**Kick-off memo: towed seabed plough for boulder clearance**

Our cable-laying customers lose days when boulders lie on the route. They need a passive plough that a vessel tows ahead of the lay, pushing boulders aside to leave a clean corridor. We will build two a year.

**What it must do**
- Clear a corridor 10 m wide.
- Move boulders from 0.5 m to 4 m across.
- Take a tow pull of 150 t (1.47 MN), which the vessel's winch limits.
- On curves, accept a wire leading up to 20 degrees to either side, at up to half that pull.
- Work in 3,000 m of sea water.
- Let the crew set the running height of the nose over at least 0.7 m between runs, with hand tools and the deck crane.
- Be convertible on deck for a later pass that cuts a V trench with walls at 35 degrees. The cutting tool travels with the plough, as the deck has no stowage for it. Trench depth and the rest of that kit are a separate job.

**What it must fit**
- Tow wire: ends in a shackle with a 108 mm bolt and a 165 mm jaw.
- Launch and recovery: over the vessel's stern roller, on the tow wire.
- Deck bay: 15 m long without the towing gear ahead of the plough, 12 m wide, 4 m high.
- Deck crane: 40 t.
- Road: no piece over 9 m long or 2.55 m wide.
- There is no power, hydraulic supply or umbilical.
- Survey supplies two self-contained acoustic beacons. Each has a body 100 mm in diameter and 470 mm long, with a 70 mm head 90 mm long on top. The heads need a clear view, and the beacons come out for charging.

**Who makes it**

A heavy plate fabricator. Two a year do not justify dies or patterns. The paint booth is short, so the longest weldment may have to be sprayed in the yard.

**Design reasoning**

## What 150 tonnes does to a plough

Heights are from the ground, with the nose at its lowest setting. Three cases size the structure.

- **Straight pull:** 1.47 MN, resisted anywhere from the nose to a board.
- **Wire off to one side:** past a certain angle one side of the towing gear goes slack and the other takes all 1.47 MN.
- **A 4 m boulder:** 33.5 m³ × 1.63 t/m³ in water = 55 t. At a friction of 0.7 it needs about 38 t of pull, so a free boulder moves. A buried one stalls the plough.

At 3,000 m a closed box would see 30 MPa, so every box must flood and drain.

## Choosing the layout

| Question | Chosen | Rejected, and why |
|---|---|---|
| Blade | V of two boards at 45 degrees | One slanted blade 14.1 m long: its side thrust equals its drag, 1.47 MN, and the skids would have to hold it |
| Main beam | Cranked, low at the nose and high at the boards | Straight and high: the nose support's lever grows by 0.47 m and its stress from 278 to 410 MPa. Straight and low: 980 mm of room below, where the roller fairing and its hangers need 1,082 |
| Tow connection | Yoke turning 15 degrees each way, with a two-legged bridle | Fixed tow points: the legs splay 7 degrees, so one goes slack beyond that |
| Nose height | Pinned sliding post | Hydraulic ram: there is no supply |

The boards must come off the beam for the road. Each side has three bolted sections, so a damaged outer one can be changed alone.

## The beam and its crank

The beam is a 25 mm plate box, 500 wide and 630 deep at the boards. The tow acts 0.61 m below its centre there: 1.47 MN × 0.61 m / 9.85×10⁶ mm³ = 91 MPa. With 27 MPa of direct pull this makes 118 MPa.

At half pull and 20 degrees, the sideways moment at the board root is 735 kN × (sin 20° × 4.92 m + 0.78 m) = 1.81 MN m, or 210 MPa. With the upright bending and direct pull it is about 270 MPa, against a yield of 345.

## Yoke, stops and bridle

The tow points are 2,120 apart. At 20 degrees the yoke is on its stop and the wire is 5 degrees off the yoke's axis, so both legs still pull. Beyond about 22 degrees one leg has everything, and I size the parts for that.

- **Stop:** 1.47 MN × 1.06 m = 1,558 kN m. At about 0.54 m of lever this is 2.9 MN on a stop 100 thick.
- **Swivel pin, 120:** each of two bushes puts 735 kN on it, 80 mm from its support: 58.8×10⁶ N mm / 165,400 mm³ = 355 MPa. It needs quenched and tempered steel.
- **Yoke bush:** an estimated 1.4 MN / (660 × 54 mm) = 39 MPa on laminate.
- **Chain, 70 mm stud link R3:** breaks at 4,200 kN, 2.9 times the load.

The lower strap unscrews so that the yoke can go on. Five 80 mm dowels a side take its shear, and the M36 screws clamp.

## Setting the nose by hand

The post is a 350 × 400 box in a socket with 5 mm of play a side. Five holes at 200 mm pitch give 800 mm of travel. The 70 mm pin sits in 84 mm holes, so the socket takes the drag and the pin only the weight.

At the top setting, 670 mm of post is still held. Rated tow on the wedge then gives 1.47 MN × 0.99 m / 5.24×10⁶ mm³ = 278 MPa. The post pries on the socket's mouth, so that is a one-piece ring of wear steel with no corner seams.

Three skis carry the post. The outer two hinge up 35 degrees to suit the later trench.

## Boards that take a boulder

If one board takes the whole tow, two 120 mm dowels carry it into the beam: 1.47 MN / (2 × 120 × 25 mm) = 245 MPa bearing. The bolts only clamp.

The crosswise thrust is as large. One 300 × 400 × 12 strut could take it all at 1.47 MN / 15,850 mm² = 93 MPa. Wear plates cover the lowest 460 mm of the face, over most of its length outside the fairing.

## Roller, trench tool and keels

A fairing with a concave belly rides the stern roller. The trenching share stays pinned in the beam, pointing up, with flanks at 35 degrees. Two keels carry the tail.

## Plate, and little else

| Family | Material | Process and what it asks |
|---|---|---|
| Beam, boards, yoke, skis, fairing | S355 | Cut, braked, welded; inside bends of 3 thicknesses; boxes closed last |
| Soles, runners, wedge faces and nose, share skins, wear plates, belly, keel plates, mouth ring | Wear steel 450 HB | Cut, preheated for welding; bends of 4 thicknesses |
| Yoke strap | S690QL | Cut, drilled and bored; never welded |
| Pins, strap dowels | 42CrMo4 | Turned |
| Struts, pockets, share shoe | S355 hollow section | Sawn |
| Yoke bushes | Phenolic laminate | Routed; greased |
| Swivel bushes | Phosphor bronze | Turned; pressed in |
| Trunnion sleeves, thrust rings | Stainless 316 | Cut; sleeves rolled; left bare |

Pin holes are bored in line after welding, except the post's loose height holes, which are cut with the plate. Strut end plates are drilled from their mates at a trial assembly, and packers close the gaps.

**Bought:** chain, 150 t master links and shackles, four anodes, grease nipples and fasteners. Structural bolts are class 8.8, which cathodic protection does not embrittle.

**Cables and hoses:** none. The beacons stand in pots behind the outer boards, with only their heads above the edge. Two screws free each one.

## Building and servicing it

1. Set the chassis on stands; fit the yoke from above and its strap from below.
2. Lower the head box over the yoke and pin it; fit the forks.
3. Assemble the skid, enter its post and pin it.
4. Hang the primary boards; drop in the share.
5. Add secondary boards, fairing, foot tie and extension.
6. Add outer boards, bracing, keels and fins.
7. Fit beacons and bridle; proof-load the tow points.

To change the height, the crane lifts the nose and the chassis is packed on stands before anyone draws the pin. Runners are renewable, and the plain bearings run flooded on grease.

## Check against the brief

The drawing does not yet have the stronger beam that this table calls for.

| Target | Verdict |
|---|---|
| 10 m corridor | Met: 10,008 mm over the wear plates |
| Boulders 0.5 to 4 m | Lower size not shown at the lowest nose setting: the gap of 405 to 420 mm is under 0.5 m, but the edge strikes such a boulder at least 155 mm above its middle and may press it down. That has to be worked out, and the edge lowered if it jams. Missed at the highest, where the gap near the middle is about 700 mm. Question to the buyer before release: must the upper settings catch 0.5 m boulders too? That takes a skirt more than 200 mm deep, which must still pass the roller. Upper size to be tested |
| 150 t pull | Met on the sums above for a straight pull with the drag on the centreline, except on the wedge with the nose set high; to be proof-loaded. Missed if a boulder stalls at one board's tip and the plough slews into line with it: 1.47 MN × 2.9 m / 8.63×10⁶ mm³ = 494 MPa sideways in the beam, past its yield. Before release the beam must be made stronger sideways, from the yoke to behind the dowel holes; the new section has to be worked out, and its weight counts against the crane. Missed too if a boulder stalls on the wedge at the top setting: the tail should lift at an estimated 1.0 to 1.2 MN. The tow must act lower there or the tail be heavier, unless the buyer agrees to a lower winch limit for high settings |
| 20 degrees at half pull | To be tested: about 270 MPa in the beam at the board root, but 0.7 m further back the dowel holes cut its sides, and it comes close to yield there if the boards have not yet taken a share of the bending. The new beam section must be sized for this case too |
| 3,000 m | Met: the boxes flood, and the beacons are rated for it. Two pockets behind each recovery fin's foot would flood only through the bolted joint, so each has a 40 mm vent hole through the foot at its top and another at its bottom |
| Nose height 0.7 m | Met: 0.8 m. At the top setting the plough pitches by 5 to 6 degrees and the skid with it, so on hard ground the skid rides on the rear of its soles |
| Trench conversion | Share and canting skis provided; this post and skid do not set the trench depth. How the share comes to point down, on deck and with the 40 t crane, is still to be worked out |
| Tow shackle | Met: 112 hole, 150 thick |
| Stern roller | To be tested, once the buyer has given the roller's radius and the plough's path over it is drawn |
| Deck bay | Met: 13.4 × 10.0 m, and 3.4 m high, or 3.8 with the nose up |
| 40 t crane | To be weighed once the beam is stronger: as drawn the plates add up to 34.5 t, over the 30 t budget. The new total, with bolts and rigging, must be summed before release; past 40 t, plate must come out elsewhere |
| Road | Met: longest piece 8.04 m, widest 2.47 m |
| No supply; beacons | Met for supply and charging. The beacons see clear ahead and up; the share and the lifting eyes hide part of their low view to the sides. Question to the buyer before release: is the view ahead and up enough for survey? |

Trade-offs I accept:

- With one leg loaded, master links and shackles work at 1.00 of their rating. Snatch is left to the winch limit and their own safety factors.
- The beam as drawn is not sized for full pull at 20 degrees. The winch limit must come down on curves.
- The stop's tip will bed in the first time it takes the whole tow.
- With a boulder stalled on the wedge at the top setting, the post's corners bed in slightly.
- The yoke shares load between the legs but does not steer. The plough follows its tow.

design.py (build123d, millimetres) builds the pieces and their assembly, and ends with product, the parts list, where each made piece names the folder of its shop programs. Its other words: bodies: what moves as one, the first standing still; joins: how the copies of a body hold; joints: a tree, each at 0 in the pose drawn; stops: copies that meet at the end of a range; loops: pins that close a linkage; order: each copy with the way it comes from, and how far; show: about six seconds of the product at work; yearly: how many are made in a year; spec: the ratings, loads, sizes and flows of such a product; drives: what moves each axis. Part 1 of 4:

FILE: design.py
"""SCAR subsea plough in its boulder-clearing form. The skid post is the z axis and the tow goes toward -y."""

import math

from build123d import *


def sin(angle):
    return math.sin(math.radians(angle))


def cos(angle):
    return math.cos(math.radians(angle))


def tan(angle):
    return math.tan(math.radians(angle))


def row(first, pitch, count):
    return [first + k * pitch for k in range(count)]


def grid(us, vs):
    return [(u, v) for u in us for v in vs]


# ---- Plate and bolt stock ----
LINER, SHEET, LIGHT, THIN, SKIN, PLATE, THICK, HEAVY, SLAB = 6, 8, 10, 12, 15, 20, 25, 30, 40
BEND, HARD_BEND = 3, 4  # inside radius in thicknesses, for S355 and for wear steel
HEXAGON = {12: (18, 7.5), 16: (24, 10), 20: (30, 12.5), 24: (36, 15), 30: (46, 18.7), 36: (55, 22.5)}  # ISO 4017: flats, head
LOCK_NUT = {16: (14.1, 19.1), 24: (20.2, 27.1), 30: (24.3, 32.6), 36: (29.4, 38.9)}  # ISO 7040, full height: thread, overall
WASHER = {24: (44, 4), 30: (56, 4), 36: (66, 5)}  # ISO 7089, 300 HV: across, thick; each is drawn as one with its head or nut
CLEAR = {10: 11, 12: 14, 16: 18, 20: 22, 24: 26, 30: 33, 36: 39}  # ISO 273 medium
BOLT, BOARD_BOLT, BIG_BOLT, KEEPER_BOLT, END_SCREW, SMALL_SCREW = 24, 30, 36, 16, 20, 12
# Screws in tapped holes go in with locking compound
SIDE_PLAY, PIN_FLOAT, FIT_UP = 3, 0.5, 0.5  # a side between painted cheeks; along a pin; round a plate in its notch
PACKING = SIDE_PLAY - PIN_FLOAT  # stainless washers, picked to suit, are slid in after a module has landed, and take up its side play
FLOOD_HOLE, MAN_HOLE, DRAIN, SNIPE = 60, 220, 40, 30  # every box floods, and drains at its lowest point

# ---- Chassis: a box beam cranked 1 in 3 ----
BEAM_X, NOSE_Y, TAIL_Y = 250, -700, 7300
BEAM_IN = BEAM_X - THICK
LOW_BOTTOM, LOW_TOP, HIGH_BOTTOM, HIGH_TOP = 980, 1580, 1450, 2080
CRANK, TOP_KINK, BOTTOM_KINK, TOP_SETBACK = 3, 800, 1190, 45
TOP_KNEE, BOTTOM_KNEE = TOP_KINK + CRANK * (HIGH_TOP - LOW_TOP), BOTTOM_KINK + CRANK * (HIGH_BOTTOM - LOW_BOTTOM)
LOW_MID, HIGH_MID = (LOW_BOTTOM + LOW_TOP) / 2, (HIGH_BOTTOM + HIGH_TOP) / 2
BEAM_TOP_FOLDS = [(y, z, -BEAM_IN, BEAM_IN) for y, z in ((TAIL_Y, HIGH_TOP), (TOP_KNEE + TOP_SETBACK, HIGH_TOP), (TOP_KINK + TOP_SETBACK, LOW_TOP), (NOSE_Y, LOW_TOP))]
BEAM_BOTTOM_FOLDS = [(y, z, -BEAM_IN, BEAM_IN) for y, z in ((NOSE_Y, LOW_BOTTOM), (BOTTOM_KINK, LOW_BOTTOM), (BOTTOM_KNEE, HIGH_BOTTOM), (TAIL_Y, HIGH_BOTTOM))]
CROSS_YS, HEAD_PIN, CROSS_TUBE = (-590, 800), 80, 120
CROSS_TUBE_X = BEAM_X + PLATE  # the tubes stand out of the beam as bosses
BEAM_DRAINS = grid((-560, 500, 900), (0,)) + grid((3300, 3900, 4650, 5800, 6800), (-170, 170))
SLOT_Y0, SLOT_Y1, TONGUE_T = 4540, 5340, 100
SLOT_X, TONGUE_LEAD_IN = TONGUE_T / 2 + SIDE_PLAY, (10, 30)  # the cheeks are flush with the slot; the lead-in's depth and angle
DIAPHRAGM_YS, LOW_DIAPHRAGM_Y = (BOTTOM_KNEE + THICK, 3600, SLOT_Y0 - SKIN / 2, SLOT_Y1 + SKIN / 2, 6250), 600
POCKET_YS, POCKET_W, POCKET_H, POCKET_L, POCKET_WALL = (2850, 4340), 250, 150, 600, 10
RIB_Y0, RIB_Y1, RIB_Z = POCKET_YS[0] + POCKET_W / 2, POCKET_YS[1] - POCKET_W / 2, HIGH_BOTTOM - POCKET_H / 2
RIB_HOLES, RIB_BOSS, RIB_BOSS_T = row(RIB_Y0 + 155, 155, 7), 130, 10
CHEEK_Y0, CHEEK_Y1, CHEEK_FRONT_Z, CHEEK_REAR_Z, TAB_L = POCKET_YS[1] + POCKET_W / 2, 5190, 1250, 1170, 190
SHARE_PIN, SHARE_PIN_AT, SHARE_BOSS = 120, (4850, 1340), 200
TOWER_Y0, TOWER_Y1, TOWER_KNEE, TOWER_Z, TOWER_X = 5980, 7000, 2380, 2665, 150  # the side extension plates
TOWER_FOLDS = [(BEAM_X, HIGH_TOP, TOWER_Y0, TAIL_Y), (BEAM_X, TOWER_KNEE, TOWER_Y0, TAIL_Y), (TOWER_X, TOWER_Z, TOWER_Y0, TOWER_Y1)]
ROOT_HOLES = grid(row(6410, 110, 8), (2185, 2295))
ROOT_TAPS = grid(row(6300, 130, 3), (1540, 1750, 1835, 1965))
TOE_TAPS = grid((5240, 5450, 5620, 5860), (1545,)) + grid((5860,), (1700, 1860)) + grid(row(5500, 180, 3), (2010,))  # inside the board's box, where it pulls away from the beam
ROOT_DOWEL, ROOT_DOWEL_PLAY, ROOT_DOWEL_PROUD, ROOT_DOWELS = 120, 0.3, 15, grid((5620, 7080), (1770,))  # they pilot a board and take its drag, so that the bolts only clamp
THRUST_W, THRUST_L, THRUST_T, BEARER_Y = 300, 300, 70, 6130  # they take the share's load when it trenches
FLANGE_W, FLANGE_H, FLANGE_EDGE, FLANGE_WINDOW, TAIL_HOLE, TAIL_RECESS = 790, 940, 70, (410, 540), 260, 60
FLANGE_XS, FLANGE_ZS = row(FLANGE_EDGE - FLANGE_W / 2, (FLANGE_W - 2 * FLANGE_EDGE) / 3, 4), row(HIGH_MID + FLANGE_EDGE - FLANGE_H / 2, (FLANGE_H - 2 * FLANGE_EDGE) / 5, 6)
FLANGE_HOLES = grid(FLANGE_XS[::3], FLANGE_ZS) + grid(FLANGE_XS[1:3], FLANGE_ZS[::5])
RIDGE_X, RIDGE_PITCH, HIP_Y, HIP_PITCH = 238, 35, 2365, 22

# ---- Skid post ----
POST_X, POST_Y, POST_PLAY = 175, 200, 5
SOCKET_X, SOCKET_Y = POST_X + POST_PLAY, POST_Y + POST_PLAY
POST_EAVE, POST_CROWN_R, POST_CROWN_ANGLE = 2050, 215, 66
POST_PIN, POST_PITCH, POST_STEPS, HEIGHT_PIN_Z, FOOT_PIN_Z, SPARE_PIN_Z = 70, 200, 4, 750, 490, 210
POST_HOLE = 84  # more play than the socket has, so that the socket takes the drag and the pin only the weight
POST_HOLES, POST_TRAVEL, POST_OUT = row(HEIGHT_PIN_Z, POST_PITCH, POST_STEPS + 1), POST_STEPS * POST_PITCH, 1600
POST_EYE, POST_EYE_Z = 60, 2010  # for lifting; too small for the pin, as the post has nearly left its socket by then
POST_CROWN_Z = POST_EAVE - POST_CROWN_R * cos(POST_CROWN_ANGLE)
POST_CAP_ANGLE = 2 * math.degrees(math.acos((POST_EAVE - POST_CROWN_Z) / (POST_CROWN_R - SKIN)))
MOUTH_X, MOUTH_Y, MOUTH_Z, MOUTH_T = 240, 275, 580, 60  # ears, collar walls and a mouth ring carry the socket on down, and hold 670 of the post at its top setting
EAR_Y, EAR_Z = SOCKET_Y + HEAVY, MOUTH_Z + MOUTH_T

# ---- Tow yoke. It turns to share the pull between the bridle's legs; the skid doesn't turn, and the plough follows its tow ----
STEER = 15
TRUNNION, TRUNNION_T, BUSH_OUT, BUSH_FLANGE, BUSH_PLAY, END_FLOAT = 660, 70, 700, 790, 2, 2
TRUNNION_CORE, SLEEVE_L = TRUNNION - 2 * LINER, TRUNNION_T - LINER  # a stainless sleeve and thrust ring face each bush
BRIDGE_X, BRIDGE_Z, BRIDGE_FRONT, BRIDGE_REAR = 400, LOW_TOP + LINER + PLATE, -420, 470
BUSH_PRESS = 0.1
BUSH_SCREW, BUSH_SCREW_L, BUSH_SINK, BUSH_SCREWS = 10, 30, 3, grid((-263, 263), (-263, 263))  # the heads lie under the thrust face
COUNTERSUNK_HEAD = 2.24 * BUSH_SCREW  # ISO 10642
CLAMP_HOLE, TRUNNION_CLAMPS = 9, grid((-250, 250), (-110, 110))  # they hold the work while its rim is milled
GREASE_THREAD, GREASE_THREAD_DEPTH, GREASE_WAY, GREASE_PORT, GREASE_GROOVE = 16, 18, 14.5, 12, (6, 3)
STRAP_Z = LOW_BOTTOM - LINER - PLATE - END_FLOAT
FLOOR_Z = STRAP_Z + LINER  # the shims between are picked from 0 to 12 thick, to give the end float whatever the welding leaves
ARM_ROOT, ARM_KINK, ARM_TIP, ARM_Z, ARM_RISE, SHOULDER_X = 420, 840, 1320, 1315, 17, 510
ARM_FRONT, ARM_REAR = (-345, -400), (400, 180)  # at the root and at the tip
WEB_Y, WEB_INSET, END_WALL_X = -315, 20, 1260
SHOULDER_GUSSET_YS = (WEB_Y + HEAVY / 2, 345)
STRAP_X, STRAP_Y, STRAP_OUTER_X = 950, 490, 885
STRAP_HOLES = grid((475,), row(-220, 110, 3)) + grid((650, 750), row(-110, 110, 3)) + grid((STRAP_OUTER_X,), row(-110, 135, 3))
STRAP_DOWELS = grid((655, STRAP_OUTER_X), (-220,)) + grid((520,), (120, 255)) + [(690, 215)]  # they keep the two bushes in line and take the shear, so that the screws only clamp
STRAP_DOWEL, STRAP_DOWEL_L, STRAP_DOWEL_HEAD, STRAP_DOWEL_PRESS, STRAP_DOWEL_PLAY = 80, 100, 90, 0.06, 0.4
WEB_GUSSET_X, WEB_GUSSET_L, WEB_GUSSET_H, WEB_GUSSET_T = 550, 330, 160, 80  # behind the tip of the stop, and welded with full penetration
SWIVEL_X, SWIVEL_Y, SWIVEL_PIN, SWIVEL_HEAD, SWIVEL = 1060, -205, 120, 180, 45
SWIVEL_GRIP, END_SCREW_X = ARM_Z + HEAVY - FLOOR_Z + PIN_FLOAT, 32
KEEPER_FLAT, KEEPER_STOP_L = 70, 120

# ---- Tow forks ----
HUB, HUB_BORE, HUB_L, HUB_BUSH_L, HUB_FLANGE, HUB_FLANGE_T, HUB_LEAD_IN = 240, 145, 295, 100, 200, 10, 3
FORK_Z = FLOOR_Z + SLAB + HUB_FLANGE_T + HUB_L / 2
FORK_REACH, FORK_GAP, FORK_CHEEK, FORK_BOSS, FORK_ROOT_H, FORK_NECK_H, SPACER_END = 550, 120, 360, 220, 280, 230, 340
FORK_HALF, CROSS_PIN = FORK_GAP / 2 + HEAVY, 100
FORK_WIDTH = 2 * (FORK_HALF + 2 * SLAB)
CROSS_PIN_HEAD, BOSS_BORE, CROSS_SCREW_X, CROSS_SCREW_DEPTH = 128, 132, 26, 38  # head and keeper lie sunk in the bosses
CROSS_GRIP = FORK_WIDTH - 2 * SLAB + PIN_FLOAT
BOBBIN, BOBBIN_GROOVE, BOBBIN_FLANGE, BOBBIN_L = 130, 86, 170, FORK_GAP - 2
WEB_END = SWIVEL_X - (FORK_HALF + (SWIVEL_Y - WEB_Y) * sin(SWIVEL)) / cos(SWIVEL)  # the fork stops here, turned in
END_WALL_Y = SWIVEL_Y + (FORK_HALF - (END_WALL_X - SWIVEL_X) * cos(SWIVEL)) / sin(SWIVEL)  # and here, turned out

# ---- Head box ----
HOOD_X, HOOD_FRONT, HOOD_KNEE, HOOD_Z, HOOD_BROW, HOOD_NAPE, HOOD_REAR, HOOD_REAR_Z = 470, -850, 1562, 1895, -450, 590, 910, 1745
HOOD_FOLDS = [(y, z, -HOOD_X, HOOD_X) for y, z in ((HOOD_FRONT, LOW_BOTTOM), (HOOD_FRONT, HOOD_KNEE), (HOOD_BROW, HOOD_Z), (HOOD_NAPE, HOOD_Z), (HOOD_REAR, HOOD_REAR_Z))]
WINDOW_Y0, WINDOW_Y1, REAR_WALL_Y, SADDLE_X, HEAD_CHEEK_H = -500, 550, 885, BEAM_X + SIDE_PLAY, 330
STOP_Z, STOP_T, STOP_NOSE = LOW_BOTTOM + THICK, 100, 140  # the stops are welded to the beam with full penetration, and meet the yoke's webs face to face
STOP_FOOT_X, STOP_THROAT_R = 305, 20  # a stop's foot runs along the beam from its nose to the socket's wall

# ---- Skis and wedge head ----
SKI_X, SKI_Y0, SKI_Y1, DECK_Z, SKI_LIP_Z = 380, -1175, 740, 400, 160
SKI_IN, SKI_PITCH = SKI_X - THIN, 2 * SKI_X
SOLE_Y0, SOLE_Y1, SOLE_Z, RUNNER_X, RUNNER_W = -800, 380, THIN, 200, 200  # the skis reach down to the deck
SKI_FLOOR = SOLE_Z + THIN
SOLE_FOLDS = [(y, z, -SKI_IN, SKI_IN) for y, z in ((SKI_Y0, SKI_LIP_Z), (SOLE_Y0, SOLE_Z), (SOLE_Y1, SOLE_Z), (SKI_Y1, SKI_LIP_Z))]
SKI_FRONT_Z, GUARD_X, LASHING_Y, LASHING_X = 570, 1265, -450, 1350
COVER, COVER_SCREWS = 560, grid((-250, 250), (-130, 130))
SKI_DRAINS = grid((-500, 0, 300), (0,))
CANT, HINGE_AT, LOCK_AT, HINGE_PIN, LOCK_PIN, LOCK_PIN_HEAD, HINGE_R = 35, (430, 490), (340, 620), 70, 50, 66, 85
HINGE_YS = (-800, 370)
LUG_OFFSET, HINGE_GRIP = SLAB / 2 + SIDE_PLAY + HEAVY / 2, SLAB + 2 * SIDE_PLAY + 2 * HEAVY
CROSS_PLATE_Z, ARM_WAIST, ARM_EYE, ARM_HOLE, ARM_HOLE_D, REAR_EYE, EYE_HOLE = 745, (820, 585), (985, 680), (900, 480), 90, (1060, 490), 50
WEDGE_TIP, WEDGE_ANGLE, WEDGE_BACK, WEDGE_X = -2245, 47, SKI_Y0 - 2 * THICK, 1150
WEDGE_TIP_Z, WEDGE_END_Z, WEDGE_BACK_Z, WEDGE_SHOULDER, WEDGE_DECK_Z, UNDERCUT, WEDGE_RIB_X = 620, 490, 585, 790, 420, 260, 450
WEDGE_HOLES, WEDGE_TAPS = grid(row(-300, 120, 6), (500,)), grid(row(-315, 90, 8), (210,))
WEDGE_WINDOW, WEDGE_WINDOW_Y = (300, 200), WEDGE_BACK - 220  # lets a wrench at the lower row

# ---- Boards: s runs along a board from the apex of the V, n back from its lower face ----
APEX_Y, SWEEP, TIP_S, UPPER_TIP_S, JOINT_S, NOTCH_S = 4670, 45, 7070, 7160, 3650, 2120
BOARD_BOTTOM, BOARD_TOP, STEP_N, BOARD_N, FOOT_N, BACK_Z, CELL_Z, HORN = 420, 2270, 280, 700, 320, 1130, 2100, 70
BACK_N, LEDGE_Z, LEDGE_ANGLE = BOARD_N - LIGHT, HIGH_BOTTOM + THICK, 36
LEDGE_W, UPPER_Z = STEP_N / cos(LEDGE_ANGLE), LEDGE_Z + STEP_N * tan(LEDGE_ANGLE)
ROOT_LIP, PRIMARY_LIP, TERTIARY_LIP, NOTCH_CUT, LEDGE_HOLE_V = 15, 70, 30, 150, 150
ROOT_LEDGE_HOLES, LEDGE_HOLES, TOP_HOLES = row(790, 110, 4) + row(1760, 110, 3), row(2280, 110, 3) + row(3280, 110, 3), grid(row(2260, 252, 6), (2195,))
ROOT_X, ROOT_END_Y, ROOT_TOP_Y, ROOT_TOP_Z, GUSSET_Z, GUSSET_Y = BEAM_X + THICK, 7240, 6350, 2345, 1900, 7000
PRIMARY_RIBS, SECONDARY_RIBS, TERTIARY_RIBS = [1500, *row(NOTCH_S, 510, 3)], (1500, 2200, 2900), row(JOINT_S + 570, 570, 5)
CELL_HOLES, BOX_HOLES = grid((355, 635), (2190,)), grid((635,), row(1540, 150, 4)) + [(200, 1535)]
JOINT_HOLES, END_WINDOWS = grid((70,), (560, 900, 1270, 1365)) + grid((635,), row(1170, 100, 3)), [(430, 1840), (320, 1150)]
FOOT_TIE_HOLES, FOOT_TIE_Y, FOOT_TIE_S, FOOT_TIE_N = grid(row(740, 110, 4), (110, 250)), 5200, 1140, 50
SEAM_HOLES = grid((1130, 1230, 1330), (520, 620)) + grid((1850, 2550, 3300), (520,)) + grid((700, 800, 900, 1850, 2550, 3300), (150,))
SEAM_DRAINS, ROOT_HAND_HOLE, ROOT_HAND_HOLE_AT = grid((1800, 2410, 2760, 3380), (335,)), 280, (1080, 335)
SPLICE_S, SPLICE_L, SPLICE_H, SPLICE_PITCH = 3010, 1060, 280, 210
SPLICE_HOLES = grid(row(SPLICE_S - 2 * SPLICE_PITCH, SPLICE_PITCH, 5), (HIGH_BOTTOM - 90,))
STRINGER_S, STRINGER_Z, STRINGER_W = 1750, 1170, 100  # backs the skin where a large boulder bears
WEAR_Z, WEAR_GAP, WEAR_SEAMS = 880, 10, (NOTCH_S, 2430, 2870, 3380)
WEAR_LIP, RIB_FLANGE_W = 15, 100
PANEL_L, PANEL_GAP = (TIP_S - JOINT_S) / 2, 4
EYE_S, EYE_Z, EYE_R, EYE_D, EYE_FOOT = 5950, 2350, 130, 110, 2050
PAD_EYE_S, PAD_EYE_Z, PAD_EYE_R = 3900, 1860, 70
BEACON, BEACON_L, BEACON_HEAD, BEACON_HEAD_L = 100, 560, 70, 90  # only its transducer stands over the board's edge, beside the lifting eye
BEACON_S, POT, POT_N, POT_PLATE, POT_SCREW_X = 5590, 114, 65, (190, 130), 76
POT_L = BEACON_L - BEACON_HEAD_L
ANODE_SS, ANODE_Z, ANODE_L, ANODE_W, ANODE_T, ANODE_BAR, ANODE_HOLES = (4500, 5640), 1220, 300, 130, 70, 6, (-190, 190)

# ---- Share ----
SHOE_X, SHOE_Z0, SHOE_Z1, SHOE_Y0, SHOE_Y1, SHOE_WALL, HEEL_Y, HEEL_T = 100, 3245, 3345, 4400, 6440, 10, 5720, 60
TRENCH_WALL, FLANK_Z, FLANK_X, FLANK_Y, FLANK_LIP, FLANK_BEVEL, FLANK_LAND = 35, 3265, 1235, 6110, 60, 30, 4
RAKE, SHARE_Z, PARTING_Y = 45, BOARD_TOP + 10, 6070
RAMP_Y = APEX_Y + SHOE_X + 400
TONGUE_Y0, TONGUE_Y1, TONGUE_Z0, TONGUE_Z1, SHIN_Y = SLOT_Y0 + 5, SLOT_Y1 - 5, 1190, 2980, 4460
SHARE_RIB_YS, TONGUE_WINDOW, TONGUE_WINDOW_Z = (5400, 5880), 440, 2660

# ---- Belly fairing ----
FAIRING_Z, FAIRING_X, FAIRING_NOSE, FAIRING_CORNER, BELLY_LIP = 1160, 1130, 1760, 3400, 35
BELLY_LINE = [(3700, 780), (4300, 640), (4900, 380)]
BELLY_Z, HEEL_Z, BELLY_X = BELLY_LINE[0][1], BELLY_LINE[-1][1], FAIRING_X + BELLY_LIP
BELLY_FOLDS = [(y, z, -BELLY_X, BELLY_X) for y, z in ((APEX_Y + BELLY_X + 40, HEEL_Z), *BELLY_LINE[::-1], (FAIRING_CORNER - 10, BELLY_Z))]
CHIN = [(FAIRING_NOSE - BELLY_LIP, 540), (2450, BELLY_Z)]
BELLY_FOLDS += [(y, z, -(w := 20 + (BELLY_X - 20) * (y - CHIN[0][0]) / (FAIRING_CORNER - 10 - CHIN[0][0])), w) for y, z in CHIN[::-1]]
FAIRING_VENT, FAIRING_VENTS = 110, grid((-950, 950), (5110,))
HEEL_DRAINS, CHIN_DRAIN_Y = grid((5250,), (-900, 900)), 1860
BELLY_TAB, SPINE_TABS, FRAME_TABS = 100, (2700, 2980, 3260, 3600), row(250, 350, 3)  # tabs come through the belly and are welded from outside
BACK_PLATE_S, BACK_PLATE_Z, BACK_STEP_S = 1720, 1290, 460
BACK_WINDOW, BACK_WINDOW_R, BACK_WINDOWS = (500, 600), 60, grid((670, 1250), (790,))  # they lighten the back plate, where the board's skin closes the fairing
FAIRING_HOLES = grid((1660,), row(490, 125, 7)) + grid(row(600, 250, 4), (1240,))
HANGER_X, HANGER_W, HANGER_R, FRAME_Y, SPINE_Y = (HINGE_GRIP - THICK) / 2, 400, 65, FAIRING_CORNER + 60, 2600

# ---- Extension, bracing, keels and fins ----
EXTENSION_Y0, EXTENSION_Y1, EXTENSION_Z0, EXTENSION_Z1 = TAIL_Y + 2 * SLAB, 9860, 1300, 2100
EXTENSION_DECK_Z, EXTENSION_HATCH, EXTENSION_HATCH_YS = 1780, (300, 220), (7800, 8520, 8930, 9340)  # the deck closes it against twist
STRUT_YS, STRUT_Z, STRUT_W, STRUT_H, STRUT_WALL, TIE_X, TIE = (8280, 9600), 1600, 300, 400, 12, 880, 250
TIE_WALL, TIE_VENT, TIE_VENT_YS = 8, 30, (8560, 9320)  # closed by the struts, it would implode without its vents
STRUT_PLATE_H, INNER_PLATE_W, OUTER_PLATE_W = 610, 480, 640
INNER_HOLES, OUTER_HOLES = grid(row(-165, 110, 4), (-250, 250)), grid(row(-250, 125, 5), (-250, 250))
PAD_N, FIN_N = BOARD_N + SLAB + LINER + HEAVY, BOARD_N + HEAVY + THICK  # a packer picked from 0 to 12 thick closes the gap at each strut
STRUT_XS = [y - APEX_Y - PAD_N / cos(SWEEP) for y in STRUT_YS]
STRUT_SS = [PAD_N + x / cos(SWEEP) for x in STRUT_XS]
KEEL_X, KEEL_Y0, KEEL_Y1, KEEL_HORN_Z, KEEL_Z = 2430, 7250, 8700, 900, BOARD_BOTTOM - HEAVY
KEEL_S0, KEEL_S1, FOOT_GUSSET_SS, FOOT_GUSSET_H = 3200, 4030, (3360, 3870), 400
KEEL_HOLES = grid([s + u for s in FOOT_GUSSET_SS for u in (-70, 70)], (110, 250))
KEEL_BASE_X, KEEL_GUSSET_YS, KEEL_TAIL_GUSSET_Y = 250, (7350, 7850), 8300
FIN_S0, FIN_S1, FIN_Z0, FIN_Z1, FIN_HOLES = 6620, TIP_S, 1200, 2250, grid((6690, 6870), (1290, 1720, 2160))
FIN_PAD_WINDOW, FIN_PAD_WINDOW_ZS = 290, (1505, 1940)
FIN_VENTS = grid(((FIN_S0 + FIN_S1) / 2,), [z + way * (FIN_PAD_WINDOW - DRAIN) / 2 for z in FIN_PAD_WINDOW_ZS for way in (1, -1)])  # at the top and the bottom of each window, which the foot would close
FIN_X, FIN_R, FIN_AXIS, FIN_ARC, FIN_STRIP_W, FIN_GUSSET_ZS = 4440, 1290, (9880, 900), (12, 70), 150, (1500, 1940)

# ---- Pins ----
PIN_PLAY, PIN_HEAD_T, PIN_COLLAR, PIN_CHAMFER, KEEPER_GAP, PIN_TAIL, KEEPER_HOLE = 1, 22, 18, 5, 19, 50, 16.5
COLLAR_L, CENTRE_HOLE = 2 * KEEPER_GAP - PIN_FLOAT, 7
POST_PIN_HEAD, DRIFT, DRIFT_L, BAIL_ROD, BAIL_W, BAIL_H, BAIL_R = 140, 18, 60, 12, 116, 70, 24  # a drift nose draws the holes into line, and a bail takes a hand or a hook
HEAD_GRIP, POST_GRIP, SHARE_GRIP = 2 * (CROSS_TUBE_X + SIDE_PLAY + THICK), 2 * (SOCKET_X + HEAVY), 2 * (SLOT_X + HEAVY + THICK)

# ---- Bridle. With the yoke on its stop one leg takes the whole tow, so its master link and shackles are rated for all of it ----
MASTER_BAR, MASTER_L, MASTER_W = 80, 400, 250  # grade 10, 150 t
SHACKLE_BAR, SHACKLE_PIN, SHACKLE_JAW, SHACKLE_L, SHACKLE_BOW, SHACKLE_EYE = 89, 95, 135, 372, 229, 200  # bolt-type bow shackle, grade 8, 150 t
SHACKLE_THREAD, SHACKLE_FLATS, SHACKLE_HEAD, SHACKLE_NUT, SHACKLE_TAIL, SPLIT_PIN = 90, 130, 48, 60, 30, 16
SHACKLE_REACH, SHACKLE_HALF = SHACKLE_L + (SHACKLE_BAR + SHACKLE_PIN) / 2, SHACKLE_JAW / 2 + SHACKLE_BAR
SPLIT_PIN_Z, SPLIT_PIN_L, SPLIT_PIN_EYE, SPLIT_PIN_SPREAD = 2 * SHACKLE_HALF + SHACKLE_NUT + SPLIT_PIN / 2, 125, 30, 40  # ISO 1234
CHAIN, END_BAR = 70, 84  # ISO 1704: a common link is 6 chain sizes long and 3.6 wide, an end link 6.75 and 4
LINK_L, LINK_W, END_LINK_L, END_LINK_W = 5 * CHAIN, 2.6 * CHAIN, 6.75 * CHAIN - END_BAR, 4 * CHAIN - END_BAR  # on the bar's centre line
APEX_T, APEX_PITCH, APEX_HOLE, APEX_TOW_HOLE, APEX_L, APEX_R = 110, 290, SHACKLE_PIN + 1, 112, 380, 175  # the tow hole takes the 108 bolt of a 150 t shackle
APEX_RING_T, TOW_RING = 12, 220  # loose rings, picked from 8 to 15 thick, centre a bridle shackle's forged jaw; welded ones fill 150 of the tow shackle's 165


# ---- Places. A flat piece is drawn about its middle plane, so one piece serves both sides ----
def along(x):
    """Upright and lengthwise: the sketch reads (y, z)."""
    return Location(Plane.YZ.offset(x))


def across(y):
    """Upright and crosswise: the sketch reads (x, z)."""
    return Location(Plane.XZ.offset(-y))


def level(z):
    return Location((0, 0, z))


def opposite(place, turned_over):
    plane = Plane(place)
    origin, x_dir, z_dir = (Vector(-v.X, v.Y, v.Z) for v in (plane.origin, plane.x_dir, plane.z_dir))
    return Location(Plane(origin, x_dir, -z_dir if turned_over else z_dir))


def pair(*places):
    """Each place of a flat piece on the right, then on the left."""
    return [p for place in places for p in (place, opposite(place, True))]


def twin(*places):
    """The same for pieces that have a head and a tip."""
    return [p for place in places for p in (place, opposite(place, False))]


def at(place, points):
    return [place * Pos(*point) for point in points]


def copies(piece, places):
    return [place * piece for place in places]


def facing(point, normal, x_dir=None):
    """A plane. As a limit, it keeps the side that its normal points to."""
    return Plane(origin=point, x_dir=x_dir, z_dir=normal)


def above(z):
    return facing((0, 0, z), (0, 0, 1))


def below(z):
    return facing((0, 0, z), (0, 0, -1))


def outside(x):
    return facing((x, 0, 0), (1, 0, 0))


def inside(x):
    return facing((x, 0, 0), (-1, 0, 0))


def behind(y):
    return facing((0, y, 0), (0, 1, 0))


def ahead(y):
    return facing((0, y, 0), (0, -1, 0))


def under(plane):
    return facing(plane.origin, -plane.z_dir)


def other_hand(plane):
    return Plane(opposite(Location(plane), False))


def mitre(own, other):
    """The limit that halves an outside corner between two plates."""
    normal = own.z_dir - other.z_dir
    return facing(normal * ((own.z_dir.dot(own.origin) - other.z_dir.dot(other.origin)) / normal.dot(normal)), normal)


def lying_on(plane, t):
    return Location(plane.offset(t / 2))


def upright(a, b):
    """The upright plane from a to b in plan; it faces to the right of that way."""
    return facing((*a, 0), (b[1] - a[1], a[0] - b[0], 0), (b[0] - a[0], b[1] - a[1], 0))


def sloping(a, b):
    """The crosswise plane from a to b in side view; it faces up if b lies behind a."""
    return facing((0, *a), (0, a[1] - b[1], b[0] - a[0]), (1, 0, 0))


def turned(point, about, angle):
    u, v = point[0] - about[0], point[1] - about[1]
    return about[0] + u * cos(angle) - v * sin(angle), about[1] + u * sin(angle) + v * cos(angle)


def swing(start, end):
    """The axis and the angle that turn one place's axes into another's."""
    turn = (end * start.inverse()).wrapped.Transformation().GetRotation()
    return Vector(turn.X(), turn.Y(), turn.Z()).normalized() * math.copysign(1, turn.W()), math.degrees(abs(turn.GetRotationAngle()))


def arm_edge(ends, x):
    return ends[0] + (ends[1] - ends[0]) * (x - ARM_ROOT) / (ARM_TIP - ARM_ROOT)


LENGTHWISE = Rot(0, 0, 90)
BOARD = Pos(0, APEX_Y) * Rot(0, 0, 90 - SWEEP)
LEDGE = BOARD * Pos(0, 0, LEDGE_Z) * Rot(LEDGE_ANGLE, 0, 0) * level(SKIN / 2)
BOARD_FACE = Plane(BOARD * across(0))
JOINT_END = under(Plane(BOARD * along(JOINT_S)))
RIDGE = facing((RIDGE_X, 0, HIGH_TOP), (sin(RIDGE_PITCH), 0, cos(RIDGE_PITCH)), (0, 1, 0))
HIP = facing((0, HIP_Y, HIGH_TOP), (0, -sin(HIP_PITCH), cos(HIP_PITCH)), (1, 0, 0))
TOWER_SLOPE = facing((BEAM_X, 0, TOWER_KNEE), (TOWER_KNEE - TOWER_Z, 0, TOWER_X - BEAM_X)).offset(PLATE)
THROAT = BOARD * across(STEP_N + SKIN / 2)
CHEEK_TAB = Pos(SLOT_X + HEAVY, CHEEK_Y1) * Rot(0, 0, 90 - SWEEP) * across(-PLATE / 2)
BROW, NAPE = sloping((HOOD_FRONT, HOOD_KNEE), (HOOD_BROW, HOOD_Z)), sloping((HOOD_NAPE, HOOD_Z), (HOOD_REAR, HOOD_REAR_Z))
ARM_FOLDS = [(x, ARM_Z + max(ARM_KINK - x, 0) * tan(ARM_RISE), arm_edge(ARM_FRONT, x), arm_edge(ARM_REAR, x)) for x in (ARM_ROOT, ARM_KINK, ARM_TIP)]
ARM_SLOPE = facing((ARM_KINK, 0, ARM_Z), (sin(ARM_RISE), 0, cos(ARM_RISE)))
SHOULDER_FOOT = Vector(SHOULDER_X, 0, ARM_Z + (ARM_KINK - SHOULDER_X) * tan(ARM_RISE) + HEAVY / cos(ARM_RISE))
SHOULDER = facing(SHOULDER_FOOT, (BRIDGE_Z + 10 - SHOULDER_FOOT.Z, 0, SHOULDER_X - BRIDGE_X), (0, 1, 0))
REAR_WEB = upright((ARM_ROOT, ARM_REAR[0] - WEB_INSET), (ARM_TIP, ARM_REAR[1] - WEB_INSET))
GUARD = facing((SKI_PITCH + SKI_X, 0, DECK_Z - 10), (DECK_Z - 10 - SKI_LIP_Z - THIN, 0, GUARD_X - 20 - SKI_PITCH - SKI_X), (0, 1, 0))
CANT_HOLE = turned(LOCK_AT, HINGE_AT, -CANT)
ARM_NOSE_R = turned(LOCK_AT, HINGE_AT, CANT)[1] - DECK_Z  # the arm's nose lands on the centre ski at full cant
WEDGE = upright((0, WEDGE_TIP), (sin(WEDGE_ANGLE), WEDGE_TIP + cos(WEDGE_ANGLE)))
WEDGE_L = (WEDGE_BACK - WEDGE_TIP) / cos(WEDGE_ANGLE)
WEDGE_NOSE = sloping((WEDGE_TIP, WEDGE_TIP_Z - 50), (WEDGE_TIP + UNDERCUT * cos(WEDGE_ANGLE), SKI_LIP_Z))
IN_WEDGE = under(WEDGE), under(other_hand(WEDGE)), WEDGE_NOSE.offset(PLATE), ahead(WEDGE_BACK)
FLANK = facing((SHOE_X, 0, FLANK_Z), (sin(TRENCH_WALL), 0, cos(TRENCH_WALL)), (0, 1, 0))
RAMP = facing((0, RAMP_Y, SHARE_Z), (0, -sin(RAKE), -cos(RAKE)), (1, 0, 0))
PARTING = facing((SHOE_X, RAMP_Y, SHARE_Z), (1 / tan(SWEEP), -1, -1 / tan(RAKE)), (sin(SWEEP), cos(SWEEP), 0))
CUTTING_EDGE = FLANK.z_dir.cross(PARTING.z_dir)
FLANK_PLACE = Location(Plane((SHOE_X, RAMP_Y - (FLANK_Z - SHARE_Z) / tan(RAKE), FLANK_Z), CUTTING_EDGE, FLANK.z_dir)) * Pos(0, -FLANK_LIP)
SHIN = upright((0, SHIN_Y), (TONGUE_T / 2 - THIN, TONGUE_Y0))
FAIRING_FRONT = upright((0, FAIRING_NOSE), (FAIRING_X + 4, FAIRING_CORNER))
FAIRING_BACK = BOARD_FACE.offset(PLATE)
FAIRING_FORK = FAIRING_BACK.origin.Y - FAIRING_BACK.origin.X
FAIRING_WALL_Z = FAIRING_Z - THIN
FIN_FOOT_BACK = under(Plane(BOARD * across(FIN_N)))


# ---- Sketch and feature helpers ----
def outline(*points, mode=Mode.ADD):
    Polygon(*points, align=None, mode=mode)


def box(u0, u1, v0, v1, mode=Mode.ADD):
    outline((u0, v0), (u1, v0), (u1, v1), (u0, v1), mode=mode)


def symmetric(*points):
    outline(*points, *[(-u, v) for u, v in reversed(points)])


def disc(d, point=(0, 0)):
    with Locations(point):
        Circle(d / 2)


def holes(d, *points):
    with Locations(*points):
        Circle(d / 2, mode=Mode.SUBTRACT)


def lug(centre, r, *feet):
    """A round end whose flanks run tangent to the first and the last of its feet."""
    disc(2 * r, centre)
    tangents = []
    for foot, way in ((feet[-1], 1), (feet[0], -1)):
        far = math.dist(foot, centre)
        tangents.append(turned([c + (f - c) * r / far for c, f in zip(centre, foot)], centre, way * math.degrees(math.acos(r / far))))
    outline(*feet, *tangents)


def round_off(sketch, r, *corners):
    fillet([sketch.vertices().sort_by_distance((*corner, 0))[0] for corner in corners], r)


def snipe(sketch):
    """Cuts the lower corners off a plate, so that water runs past it."""
    chamfer(sketch.vertices().group_by(Axis.Y)[0], SNIPE)


def bounded(place, t, *limits):
    """The outline of a square-edged plate at that place which runs up to each limit; a slanted meeting leaves the V for its weld."""
    plane, corners = Plane(place), [(-20000, -20000), (20000, -20000), (20000, 20000), (-20000, 20000)]
    for limit in limits:
        lean = abs(plane.z_dir.dot(limit.z_dir)) * t / 2
        room = [(plane.from_local_coords(c) - limit.origin).dot(limit.z_dir) - lean for c in corners]
        kept = []
        for a, b, p, q in zip(corners, corners[1:] + corners[:1], room, room[1:] + room[:1]):
            if p > -1e-6:
                kept.append(a)
            if min(p, q) < -1e-6 and max(p, q) > 1e-6:
                kept.append(tuple(u + (v - u) * p / (p - q) for u, v in zip(a, b)))
        corners = kept
    outline(*corners)


def flats(folds, t, r):
    """For folds (x, z, y0, y1) along one face of a braked plate: each flat's plane and length, and the angle of the bend that follows it."""
    points = [Vector(x, 0, z) for x, z, _, _ in folds]
    ways = [(b - a).normalized() for a, b in zip(points, points[1:])]
    angles = [math.degrees(math.atan2(a.X * b.Z - a.Z * b.X, a.dot(b))) for a, b in zip(ways, ways[1:])] + [0]
    backs = [0] + [(r + t * (angle > 0)) * tan(abs(angle) / 2) for angle in angles]
    return [(Plane(a + way * backs[k], way, (-way.Z, 0, way.X)), (b - a).length - backs[k] - backs[k + 1], angles[k]) for k, (a, b, way) in enumerate(zip(points, points[1:], ways))]


def braked(folds, t, bend=BEND):
    """A braked plate; its thickness lies to the left of the line of folds."""
    with BuildPart() as part:
        for (plane, length, angle), (_, _, a0, a1), (_, _, b0, b1) in zip(flats(folds, t, bend * t), folds, folds[1:]):
            with BuildSketch(plane):
                outline((0, a0), (length, b0), (length, b1), (0, a1))
            extrude(amount=t)
            if abs(angle) > 0.01:
                end = Plane(plane.from_local_coords((length, 0)), (0, 1, 0), plane.x_dir)
                with BuildSketch(end):
                    box(b0, b1, 0, t)
                revolve(axis=Axis(end.origin + plane.z_dir * (bend * t + t if angle > 0 else -bend * t), (0, -angle, 0)), revolution_arc=abs(angle))
    return part.part


def rolled(r, angle, t, width):
    """A rolled strip of inside radius r about the y axis, from +x toward +z."""
    with BuildPart() as part:
        with BuildSketch():
            box(r, r + t, -width / 2, width / 2)
        revolve(axis=Axis((0, 0, 0), (0, -1, 0)), revolution_arc=angle)
    return part.part


def on_board(s, n):
    """The place in plan of a point of the right board."""
    return turned((s, APEX_Y + n), (0, APEX_Y), 90 - SWEEP)


def hollow_section(w, h, wall, x0, x1):
    """EN 10219 hollow section along x."""
    with BuildPart() as part:
        with BuildSketch(Plane.YZ.offset(x0)):
            RectangleRounded(w, h, 2 * wall)
            RectangleRounded(w - 2 * wall, h - 2 * wall, wall, mode=Mode.SUBTRACT)
        extrude(amount=x1 - x0)
    return part.part


def cross_hole(d, z):
    with Locations(Pos(0, 0, z) * Rot(0, 90, 0)):
        Cylinder(d / 2, 2 * SWIVEL_HEAD, mode=Mode.SUBTRACT)


def centre_hole(z):
    """The 60 degree centre that a pin is turned on, in its lower end."""
    with Locations((0, 0, z)):
        Cone(CENTRE_HOLE * tan(30), 0, CENTRE_HOLE, align=(Align.CENTER, Align.CENTER, Align.MIN), mode=Mode.SUBTRACT)


def pin_profile(d, head, length, head_t=PIN_HEAD_T, nose=(PIN_CHAMFER, PIN_CHAMFER)):
    """Half section (r, z) of a headed pin from its tip to its crown; the head bears at z = 0."""
    r = (d - PIN_PLAY) / 2
    return [(r - nose[0], -length), (r, nose[1] - length), (r, 0), (head / 2, 0), (head / 2, head_t - PIN_CHAMFER), (head / 2 - PIN_CHAMFER, head_t)]


def keyed_profile(d, grip):
    return pin_profile(d, LOCK_PIN_HEAD if d == LOCK_PIN else d + 2 * PIN_COLLAR, grip + PIN_TAIL)


def keyed_pin(profile, grip):
    """A headed pin with a cross hole for its keeper."""
    with BuildPart() as part:
        with BuildSketch(Plane.XZ):
            outline((0, profile[0][1]), *profile, (0, profile[-1][1]))
        revolve(axis=Axis.Z)
        centre_hole(profile[0][1])
        cross_hole(KEEPER_HOLE, -grip - KEEPER_GAP)
    return part.part


def collar(d):
    """Goes over a pin's tail; one bolt passes through both."""
    with BuildPart() as part:
        Cylinder(d / 2 + PIN_COLLAR, COLLAR_L)
        Hole(d / 2)
        chamfer(part.edges().filter_by(GeomType.CIRCLE), 1)
        cross_hole(KEEPER_HOLE, 0)
    return part.part


def ring(d, bore, t):
    with BuildPart() as part:
        with BuildSketch():
            disc(d)
            holes(bore, (0, 0))
        extrude(amount=t / 2, both=True)
    return part.part


def oval_ring(length, width, bar):
    """A ring of round bar by its centre line, along x from its rear crown."""
    with BuildPart() as part:
        for x, way in ((width / 2, 1), (length - width / 2, -1)):
            with BuildSketch(Plane.YZ.offset(x)):
                disc(bar, (way * width / 2, 0))
            revolve(axis=Axis((x, 0, 0), (0, 0, 1)), revolution_arc=180)
        with BuildSketch(Plane.YZ.offset(width / 2)):
            disc(bar, (width / 2, 0))
            disc(bar, (-width / 2, 0))
        extrude(amount=length - width)
    return part.part


# ---- Chassis ----
def make_beam_side():
    with BuildPart() as part:
        with BuildSketch():
            outline((NOSE_Y, LOW_BOTTOM), (BOTTOM_KINK, LOW_BOTTOM), (BOTTOM_KNEE, HIGH_BOTTOM), (TAIL_Y, HIGH_BOTTOM), (TAIL_Y, HIGH_TOP), (TOP_KNEE, HIGH_TOP), (TOP_KINK, LOW_TOP), (NOSE_Y, LOW_TOP))
            holes(CROSS_TUBE, *grid(CROSS_YS, (LOW_MID,)))
            holes(BOLT, *ROOT_TAPS, *TOE_TAPS)
            holes(ROOT_DOWEL, *ROOT_DOWELS)
        extrude(amount=THICK / 2, both=True)
    return part.part


def beam_plate(folds, drains=()):
    """Top or bottom of the beam, with the post socket and the share slot."""
    with BuildPart() as part:
        add(braked(folds, THICK))
        with BuildSketch():
            Rectangle(2 * SOCKET_Y, 2 * SOCKET_X)
            box(SLOT_Y0, SLOT_Y1, -SLOT_X, SLOT_X)
            for point in drains:
                disc(DRAIN, point)
        extrude(amount=HIGH_TOP, mode=Mode.SUBTRACT)
    return part.part


def make_beam_top():
    return beam_plate(BEAM_TOP_FOLDS)


def make_beam_bottom():
    return beam_plate(BEAM_BOTTOM_FOLDS, BEAM_DRAINS)


def make_low_diaphragm():
    """Also closes the nose."""
    with BuildPart() as part:
        with BuildSketch():
            Rectangle(2 * BEAM_IN, LOW_TOP - LOW_BOTTOM - 2 * THICK)
            holes(MAN_HOLE, (0, 0))
        extrude(amount=SKIN / 2, both=True)
    return part.part


def make_diaphragm():
    with BuildPart() as part:
        with BuildSketch():
            Rectangle(2 * BEAM_IN, HIGH_TOP - HIGH_BOTTOM - 2 * THICK)
            holes(2 * FLOOD_HOLE, *grid((-150, 150), (-170, 170)))
        extrude(amount=SKIN / 2, both=True)
    return part.part


def make_tail_diaphragm():
    with BuildPart() as part:
        with BuildSketch():
            Rectangle(2 * BEAM_IN, HIGH_TOP - HIGH_BOTTOM - 2 * THICK)
            holes(TAIL_HOLE, (0, 0))
        extrude(amount=SKIN / 2, both=True)
    return part.part


def make_socket_wall():
    with BuildPart() as part:
        with BuildSketch() as sketch:
            Rectangle(2 * BEAM_IN, LOW_TOP - LOW_BOTTOM - 2 * THICK)
            snipe(sketch)
        extrude(amount=SLAB / 2, both=True)
    return part.part


def make_socket_liner():
    with BuildPart() as part:
        with BuildSketch():
            Rectangle(2 * SOCKET_Y, LOW_TOP - LOW_BOTTOM - 2 * THICK)
            holes(2 * FLOOD_HOLE, (0, 0))
        extrude(amount=THICK / 2, both=True)
    return part.part


def make_slot_wall():
    with BuildPart() as part:
        with BuildSketch():
            box(SLOT_Y0, SLOT_Y1, HIGH_BOTTOM + THICK, HIGH_TOP - THICK)
        extrude(amount=PLATE / 2, both=True)
    return part.part


def make_cross_tube():
    with BuildPart() as part:
        with BuildSketch():
            disc(CROSS_TUBE)
            holes(HEAD_PIN, (0, 0))
        extrude(amount=CROSS_TUBE_X, both=True)
    return part.part


ROOT_DOWEL_R = (ROOT_DOWEL - ROOT_DOWEL_PLAY) / 2

ROOT_DOWEL_PROFILE = [(ROOT_DOWEL_R - PIN_CHAMFER, THICK + ROOT_DOWEL_PROUD), (ROOT_DOWEL_R, THICK), (ROOT_DOWEL_R, -THICK - LIGHT)]


def make_root_dowel():
    """Passes through the beam's side and is welded inside; its nose leads the board on."""
    with BuildPart() as part:
        with BuildSketch(Plane.XZ):
            outline((0, ROOT_DOWEL_PROFILE[0][1]), *ROOT_DOWEL_PROFILE, (0, ROOT_DOWEL_PROFILE[-1][1]))
        revolve(axis=Axis.Z)
    return part.part


def make_trunnion():
    """Both are welded on, and their rims then milled in line."""
    with BuildPart() as part:
        with BuildSketch():
            disc(TRUNNION_CORE)
            RectangleRounded(2 * SOCKET_X, 2 * SOCKET_Y, POST_PLAY, mode=Mode.SUBTRACT)
            holes(CLAMP_HOLE, *TRUNNION_CLAMPS)
        extrude(amount=TRUNNION_T / 2, both=True)
    return part.part


def make_trunnion_sleeve():
    """Drawn tight round the rim by its seam, and seal-welded along both edges."""
    return rolled(TRUNNION_CORE / 2, 360, LINER, SLEEVE_L)


def make_thrust_ring():
    return ring(BUSH_FLANGE, TRUNNION_CORE + 2 * FIT_UP, LINER)


def make_post_ear():
    with BuildPart() as part:
        with BuildSketch():
            box(-EAR_Y, EAR_Y, EAR_Z, LOW_BOTTOM - TRUNNION_T)
            holes(POST_PIN, (0, HEIGHT_PIN_Z))
        extrude(amount=HEAVY / 2, both=True)
    return part.part


def make_collar_wall():
    with BuildPart() as part:
        with BuildSketch():
            box(-SOCKET_X, SOCKET_X, EAR_Z, LOW_BOTTOM - TRUNNION_T)
        extrude(amount=HEAVY / 2, both=True)
    return part.part


def make_mouth_ring():
    """The post pries against it, so it is one piece of wear plate with no seam at its corners. The strap's bush passes over it."""
    with BuildPart() as part:
        with BuildSketch():
            disc(TRUNNION_CORE)
            Rectangle(2 * MOUTH_X, 2 * MOUTH_Y, mode=Mode.INTERSECT)
            RectangleRounded(2 * SOCKET_X, 2 * SOCKET_Y, POST_PLAY, mode=Mode.SUBTRACT)
        extrude(amount=MOUTH_T / 2, both=True)
    return part.part


def stop_face(x):
    """Where the yoke's front web lies at full lock."""
    return x, WEB_Y / cos(STEER) - x * tan(STEER)


def make_steering_stop():
    with BuildPart() as part:
        with BuildSketch() as plan:
            tip, throat = stop_face(HOOD_X), stop_face(STOP_FOOT_X)
            outline((BEAM_X, NOSE_Y), (STOP_FOOT_X, NOSE_Y), (HOOD_X, tip[1] - STOP_NOSE), tip, throat, (STOP_FOOT_X, -SOCKET_Y), (BEAM_X, -SOCKET_Y))
            fillet(plan.vertices().sort_by_distance(throat)[0], STOP_THROAT_R)
        extrude(amount=STOP_T / 2, both=True)
    return part.part


def make_stop_rib():
    """Ties the beam's sides together behind the stops."""
    with BuildPart() as part:
        with BuildSketch():
            box(-BEAM_IN, BEAM_IN, NOSE_Y + SKIN, -SOCKET_Y - SLAB)
            holes(FLOOD_HOLE, (0, BEAM_DRAINS[0][0]))
        extrude(amount=SLAB / 2, both=True)
    return part.part


def make_fork_pocket():
    return hollow_section(POCKET_W, POCKET_H, POCKET_WALL, -POCKET_L / 2, POCKET_L / 2)


def make_roller_rib():
    with BuildPart() as part:
        with BuildSketch():
            box(RIB_Y0, RIB_Y1, HIGH_BOTTOM - POCKET_H, HIGH_BOTTOM)
            holes(HINGE_PIN, *grid(RIB_HOLES, (RIB_Z,)))
        extrude(amount=HEAVY / 2, both=True)
    return part.part


def make_rib_boss():
    with BuildPart() as part:
        with BuildSketch():
            disc(RIB_BOSS)
            holes(HINGE_PIN, (0, 0))
        extrude(amount=RIB_BOSS_T / 2, both=True)
    return part.part


def make_share_cheek():
    with BuildPart() as part:
        with BuildSketch():
            outline((CHEEK_Y0, CHEEK_FRONT_Z), (CHEEK_Y1, CHEEK_REAR_Z), (CHEEK_Y1, HIGH_BOTTOM), (CHEEK_Y0, HIGH_BOTTOM))
            holes(SHARE_PIN, SHARE_PIN_AT)
        extrude(amount=HEAVY / 2, both=True)
    return part.part


def make_share_boss():
    with BuildPart() as part:
        with BuildSketch():
            disc(SHARE_BOSS)
            holes(SHARE_PIN, (0, 0))
        extrude(amount=THICK / 2, both=True)
    return part.part


def make_cheek_tab():
    """Takes the boards' toes in the trenching form."""
    with BuildPart() as part:
        with BuildSketch():
            box(0, TAB_L, CHEEK_REAR_Z, HIGH_BOTTOM)
            holes(CLEAR[BOLT], *grid((TAB_L - 60,), (CHEEK_REAR_Z + 70, HIGH_BOTTOM - 70)))
        extrude(amount=PLATE / 2, both=True)
    return part.part


def make_side_extension_right():
    with BuildPart() as part:
        add(braked(TOWER_FOLDS, PLATE))
        with BuildSketch(Plane.YZ):
            with Locations(*ROOT_HOLES):
                Circle(CLEAR[BOLT] / 2)
        extrude(amount=BEAM_X, mode=Mode.SUBTRACT)
    return part.part


def make_side_extension_left():
    with BuildPart() as part:
        add(make_side_extension_right())
        mirror(about=Plane.YZ, mode=Mode.REPLACE)
    return part.part


def make_side_extension_cover():
    with BuildPart() as part:
        with BuildSketch():
            box(-TOWER_X, TOWER_X, TOWER_Y0, TOWER_Y1)
        extrude(amount=SKIN / 2, both=True)
    return part.part


def make_share_bearer():
    """Stands under the step of the share's centre ribs."""
    with BuildPart() as part:
        with BuildSketch() as sketch:
            bounded(across(0), SLAB, above(HIGH_TOP), below(TOWER_Z), inside(BEAM_X - PLATE), outside(PLATE - BEAM_X), TOWER_SLOPE, other_hand(TOWER_SLOPE))
            round_off(sketch, (BEND + 1) * PLATE, (BEAM_X, TOWER_KNEE), (-BEAM_X, TOWER_KNEE))
            holes(2 * FLOOD_HOLE, (0, TOWER_KNEE))
        extrude(amount=SLAB / 2, both=True)
    return part.part


def make_thrust_block():
    """Backs the tongue at the rear end of its slot."""
    with BuildPart() as part:
        with BuildSketch():
            box(-THRUST_W / 2, THRUST_W / 2, SLOT_Y1, SLOT_Y1 + THRUST_L)
        extrude(amount=THRUST_T / 2, both=True)
    return part.part


def make_side_extension_front():
    with BuildPart() as part:
        with BuildSketch():
            symmetric((BEAM_X, HIGH_TOP), (BEAM_X, TOWER_KNEE), (TOWER_X, TOWER_Z), (TOWER_X, TOWER_Z + SKIN))
        extrude(amount=SKIN / 2, both=True)
    return part.part


def make_flange():
    """One on the chassis and one on its extension."""
    with BuildPart() as part:
        with BuildSketch():
            with Locations((0, HIGH_MID)):
                RectangleRounded(FLANGE_W, FLANGE_H, 20)
                RectangleRounded(*FLANGE_WINDOW, 20, mode=Mode.SUBTRACT)
            holes(CLEAR[BIG_BOLT], *FLANGE_HOLES)
        extrude(amount=SLAB / 2, both=True)
    return part.part


def make_ridge_plate():
    """Sheds soil off the beam; it is cut back beside the share's tongue."""
    with BuildPart() as part:
        with BuildSketch():
            place = lying_on(RIDGE, THIN)
            bounded(place, THIN, above(HIGH_TOP), outside(0), mitre(RIDGE, HIP), ahead(SLOT_Y0))
            bounded(place, THIN, above(HIGH_TOP), outside(SLOT_X + 3), behind(SLOT_Y0 - 100), Plane(THROAT).offset(SKIN / 2))
        extrude(amount=THIN / 2, both=True)
    return part.part


def make_ridge_hip():
    with BuildPart() as part:
        with BuildSketch():
            bounded(lying_on(HIP, THIN), THIN, above(HIGH_TOP), mitre(HIP, RIDGE), mitre(HIP, other_hand(RIDGE)))
        extrude(amount=THIN / 2, both=True)
    return part.part


def make_throat_plate():
    with BuildPart() as part:
        with BuildSketch():
            bounded(THROAT, SKIN, above(HIGH_TOP), below(BOARD_TOP), outside(SLOT_X + 3), inside(BEAM_X))
        extrude(amount=SKIN / 2, both=True)
    return part.part


# ---- Head box ----
def make_hood():
    with BuildPart() as part:
        add(braked(HOOD_FOLDS, SKIN))
        with BuildSketch(Plane.XY.offset(HOOD_Z)):
            RectangleRounded(2 * SOCKET_Y + PLATE, 2 * SOCKET_X + PLATE, 10)
        extrude(amount=SKIN, mode=Mode.SUBTRACT)
    return part.part


def saddle(y, roof, seat, foot=LOW_BOTTOM):
    """A cross wall of the head box, open below so that it drops over the beam."""
    with BuildPart() as part:
        with BuildSketch():
            bounded(across(y), PLATE, above(foot), roof, inside(HOOD_X), outside(-HOOD_X))
            box(-SADDLE_X, SADDLE_X, LOW_BOTTOM, seat, Mode.SUBTRACT)
        extrude(amount=PLATE / 2, both=True)
    return part.part


def make_front_bulkhead():
    return saddle(WINDOW_Y0 - PLATE / 2, under(BROW), LOW_TOP, STOP_Z + STOP_T + 2 * SIDE_PLAY)


def make_rear_bulkhead():
    return saddle(WINDOW_Y1 + PLATE / 2, below(HOOD_Z), LOW_TOP)


def make_rear_wall():
    return saddle(REAR_WALL_Y + PLATE / 2, under(NAPE), LOW_TOP + 45)


def make_front_head_cheek():
    with BuildPart() as part:
        with BuildSketch():
            box(HOOD_FRONT, WINDOW_Y0 - PLATE, -HEAD_CHEEK_H / 2, HEAD_CHEEK_H / 2)
            holes(HEAD_PIN, (CROSS_YS[0], 0))
        extrude(amount=THICK / 2, both=True)
    return part.part


def make_rear_head_cheek():
    with BuildPart() as part:
        with BuildSketch():
            box(WINDOW_Y1 + PLATE, REAR_WALL_Y, -HEAD_CHEEK_H / 2, HEAD_CHEEK_H / 2)
            holes(HEAD_PIN, (CROSS_YS[1], 0))
        extrude(amount=THICK / 2, both=True)
    return part.part


# ---- Tow yoke ----
def grease_way(y):
    """From a nipple in the front edge of the bridge or the strap to its bush."""
    with Locations(across(y)):
        CounterBoreHole(GREASE_WAY / 2, GREASE_THREAD / 2, GREASE_THREAD_DEPTH, -y)


def make_yoke_bridge():
    with BuildPart() as part:
        with BuildSketch():
            symmetric((BRIDGE_X / 2, BRIDGE_FRONT), (BRIDGE_X, ARM_FRONT[0]), (BRIDGE_X, ARM_REAR[0]), (BRIDGE_X / 2, BRIDGE_REAR))
            holes(BUSH_OUT, (0, 0))
            holes(BUSH_SCREW, *BUSH_SCREWS)
        extrude(amount=SLAB / 2, both=True)
        grease_way(BRIDGE_FRONT)
    return part.part


def make_yoke_strap():
    with BuildPart() as part:
        with BuildSketch():
            symmetric((BRIDGE_X / 2, -STRAP_Y), (SHOULDER_X, ARM_FRONT[0]), (STRAP_X, ARM_FRONT[0]), (STRAP_X, arm_edge(ARM_REAR, STRAP_X)), (BRIDGE_X / 2, STRAP_Y))
            holes(BUSH_OUT, (0, 0))
            holes(BUSH_SCREW, *BUSH_SCREWS)
            holes(CLEAR[BIG_BOLT], *STRAP_HOLES, *[(-x, y) for x, y in STRAP_HOLES])
            holes(STRAP_DOWEL, *STRAP_DOWELS, *[(-x, y) for x, y in STRAP_DOWELS])
        extrude(amount=SLAB / 2, both=True)
        grease_way(-STRAP_Y)
    return part.part


def make_strap_shim():
    with BuildPart() as part:
        with BuildSketch():
            outline((ARM_ROOT, ARM_FRONT[0]), (STRAP_X, ARM_FRONT[0]), (STRAP_X, arm_edge(ARM_REAR, STRAP_X)), (ARM_ROOT, ARM_REAR[0]))
            holes(CLEAR[BIG_BOLT], *STRAP_HOLES)
            holes(STRAP_DOWEL + 2 * PIN_PLAY, *STRAP_DOWELS)
        extrude(amount=LINER / 2, both=True)
    return part.part


STRAP_DOWEL_R, STRAP_DOWEL_SEAT_R = (STRAP_DOWEL - STRAP_DOWEL_PLAY) / 2, (STRAP_DOWEL + STRAP_DOWEL_PRESS) / 2
STRAP_DOWEL_PROFILE = [(STRAP_DOWEL_R - PIN_CHAMFER, STRAP_DOWEL_L), (STRAP_DOWEL_R, STRAP_DOWEL_L - LIGHT), (STRAP_DOWEL_R, SLAB), (STRAP_DOWEL_SEAT_R, SLAB - 1),
                       (STRAP_DOWEL_SEAT_R, 0), (STRAP_DOWEL_HEAD / 2, 0), (STRAP_DOWEL_HEAD / 2, -SHEET)]


def make_strap_dowel():
    """Frozen into the arm's floor from above, so that its head keeps it from dropping out; its nose leads the strap on."""
    with BuildPart() as part:
        with BuildSketch(Plane.XZ):
            outline((0, STRAP_DOWEL_L), *STRAP_DOWEL_PROFILE, (0, -SHEET))
        revolve(axis=Axis.Z)
    return part.part


def make_yoke_shoulder():
    with BuildPart() as part:
        with BuildSketch():
            bounded(lying_on(SHOULDER, HEAVY), HEAVY, outside(BRIDGE_X), ARM_SLOPE.offset(HEAVY), behind(ARM_FRONT[0]), ahead(arm_edge(ARM_REAR, SHOULDER_X + HEAVY)))
        extrude(amount=HEAVY / 2, both=True)
    return part.part


def make_shoulder_gusset():
    with BuildPart() as part:
        with BuildSketch():
            bounded(across(0), SLAB, under(SHOULDER), ARM_SLOPE.offset(HEAVY), outside(BRIDGE_X - 10), below(BRIDGE_Z))
        extrude(amount=SLAB / 2, both=True)
    return part.part


def make_arm_top_right():
    with BuildPart() as part:
        add(braked(ARM_FOLDS, HEAVY))
        with Locations((SWIVEL_X, SWIVEL_Y, ARM_Z + HEAVY)):
            Hole(SWIVEL_PIN / 2, HEAVY)
    return part.part


def make_arm_top_left():
    with BuildPart() as part:
        add(make_arm_top_right())
        mirror(about=Plane.YZ, mode=Mode.REPLACE)
    return part.part
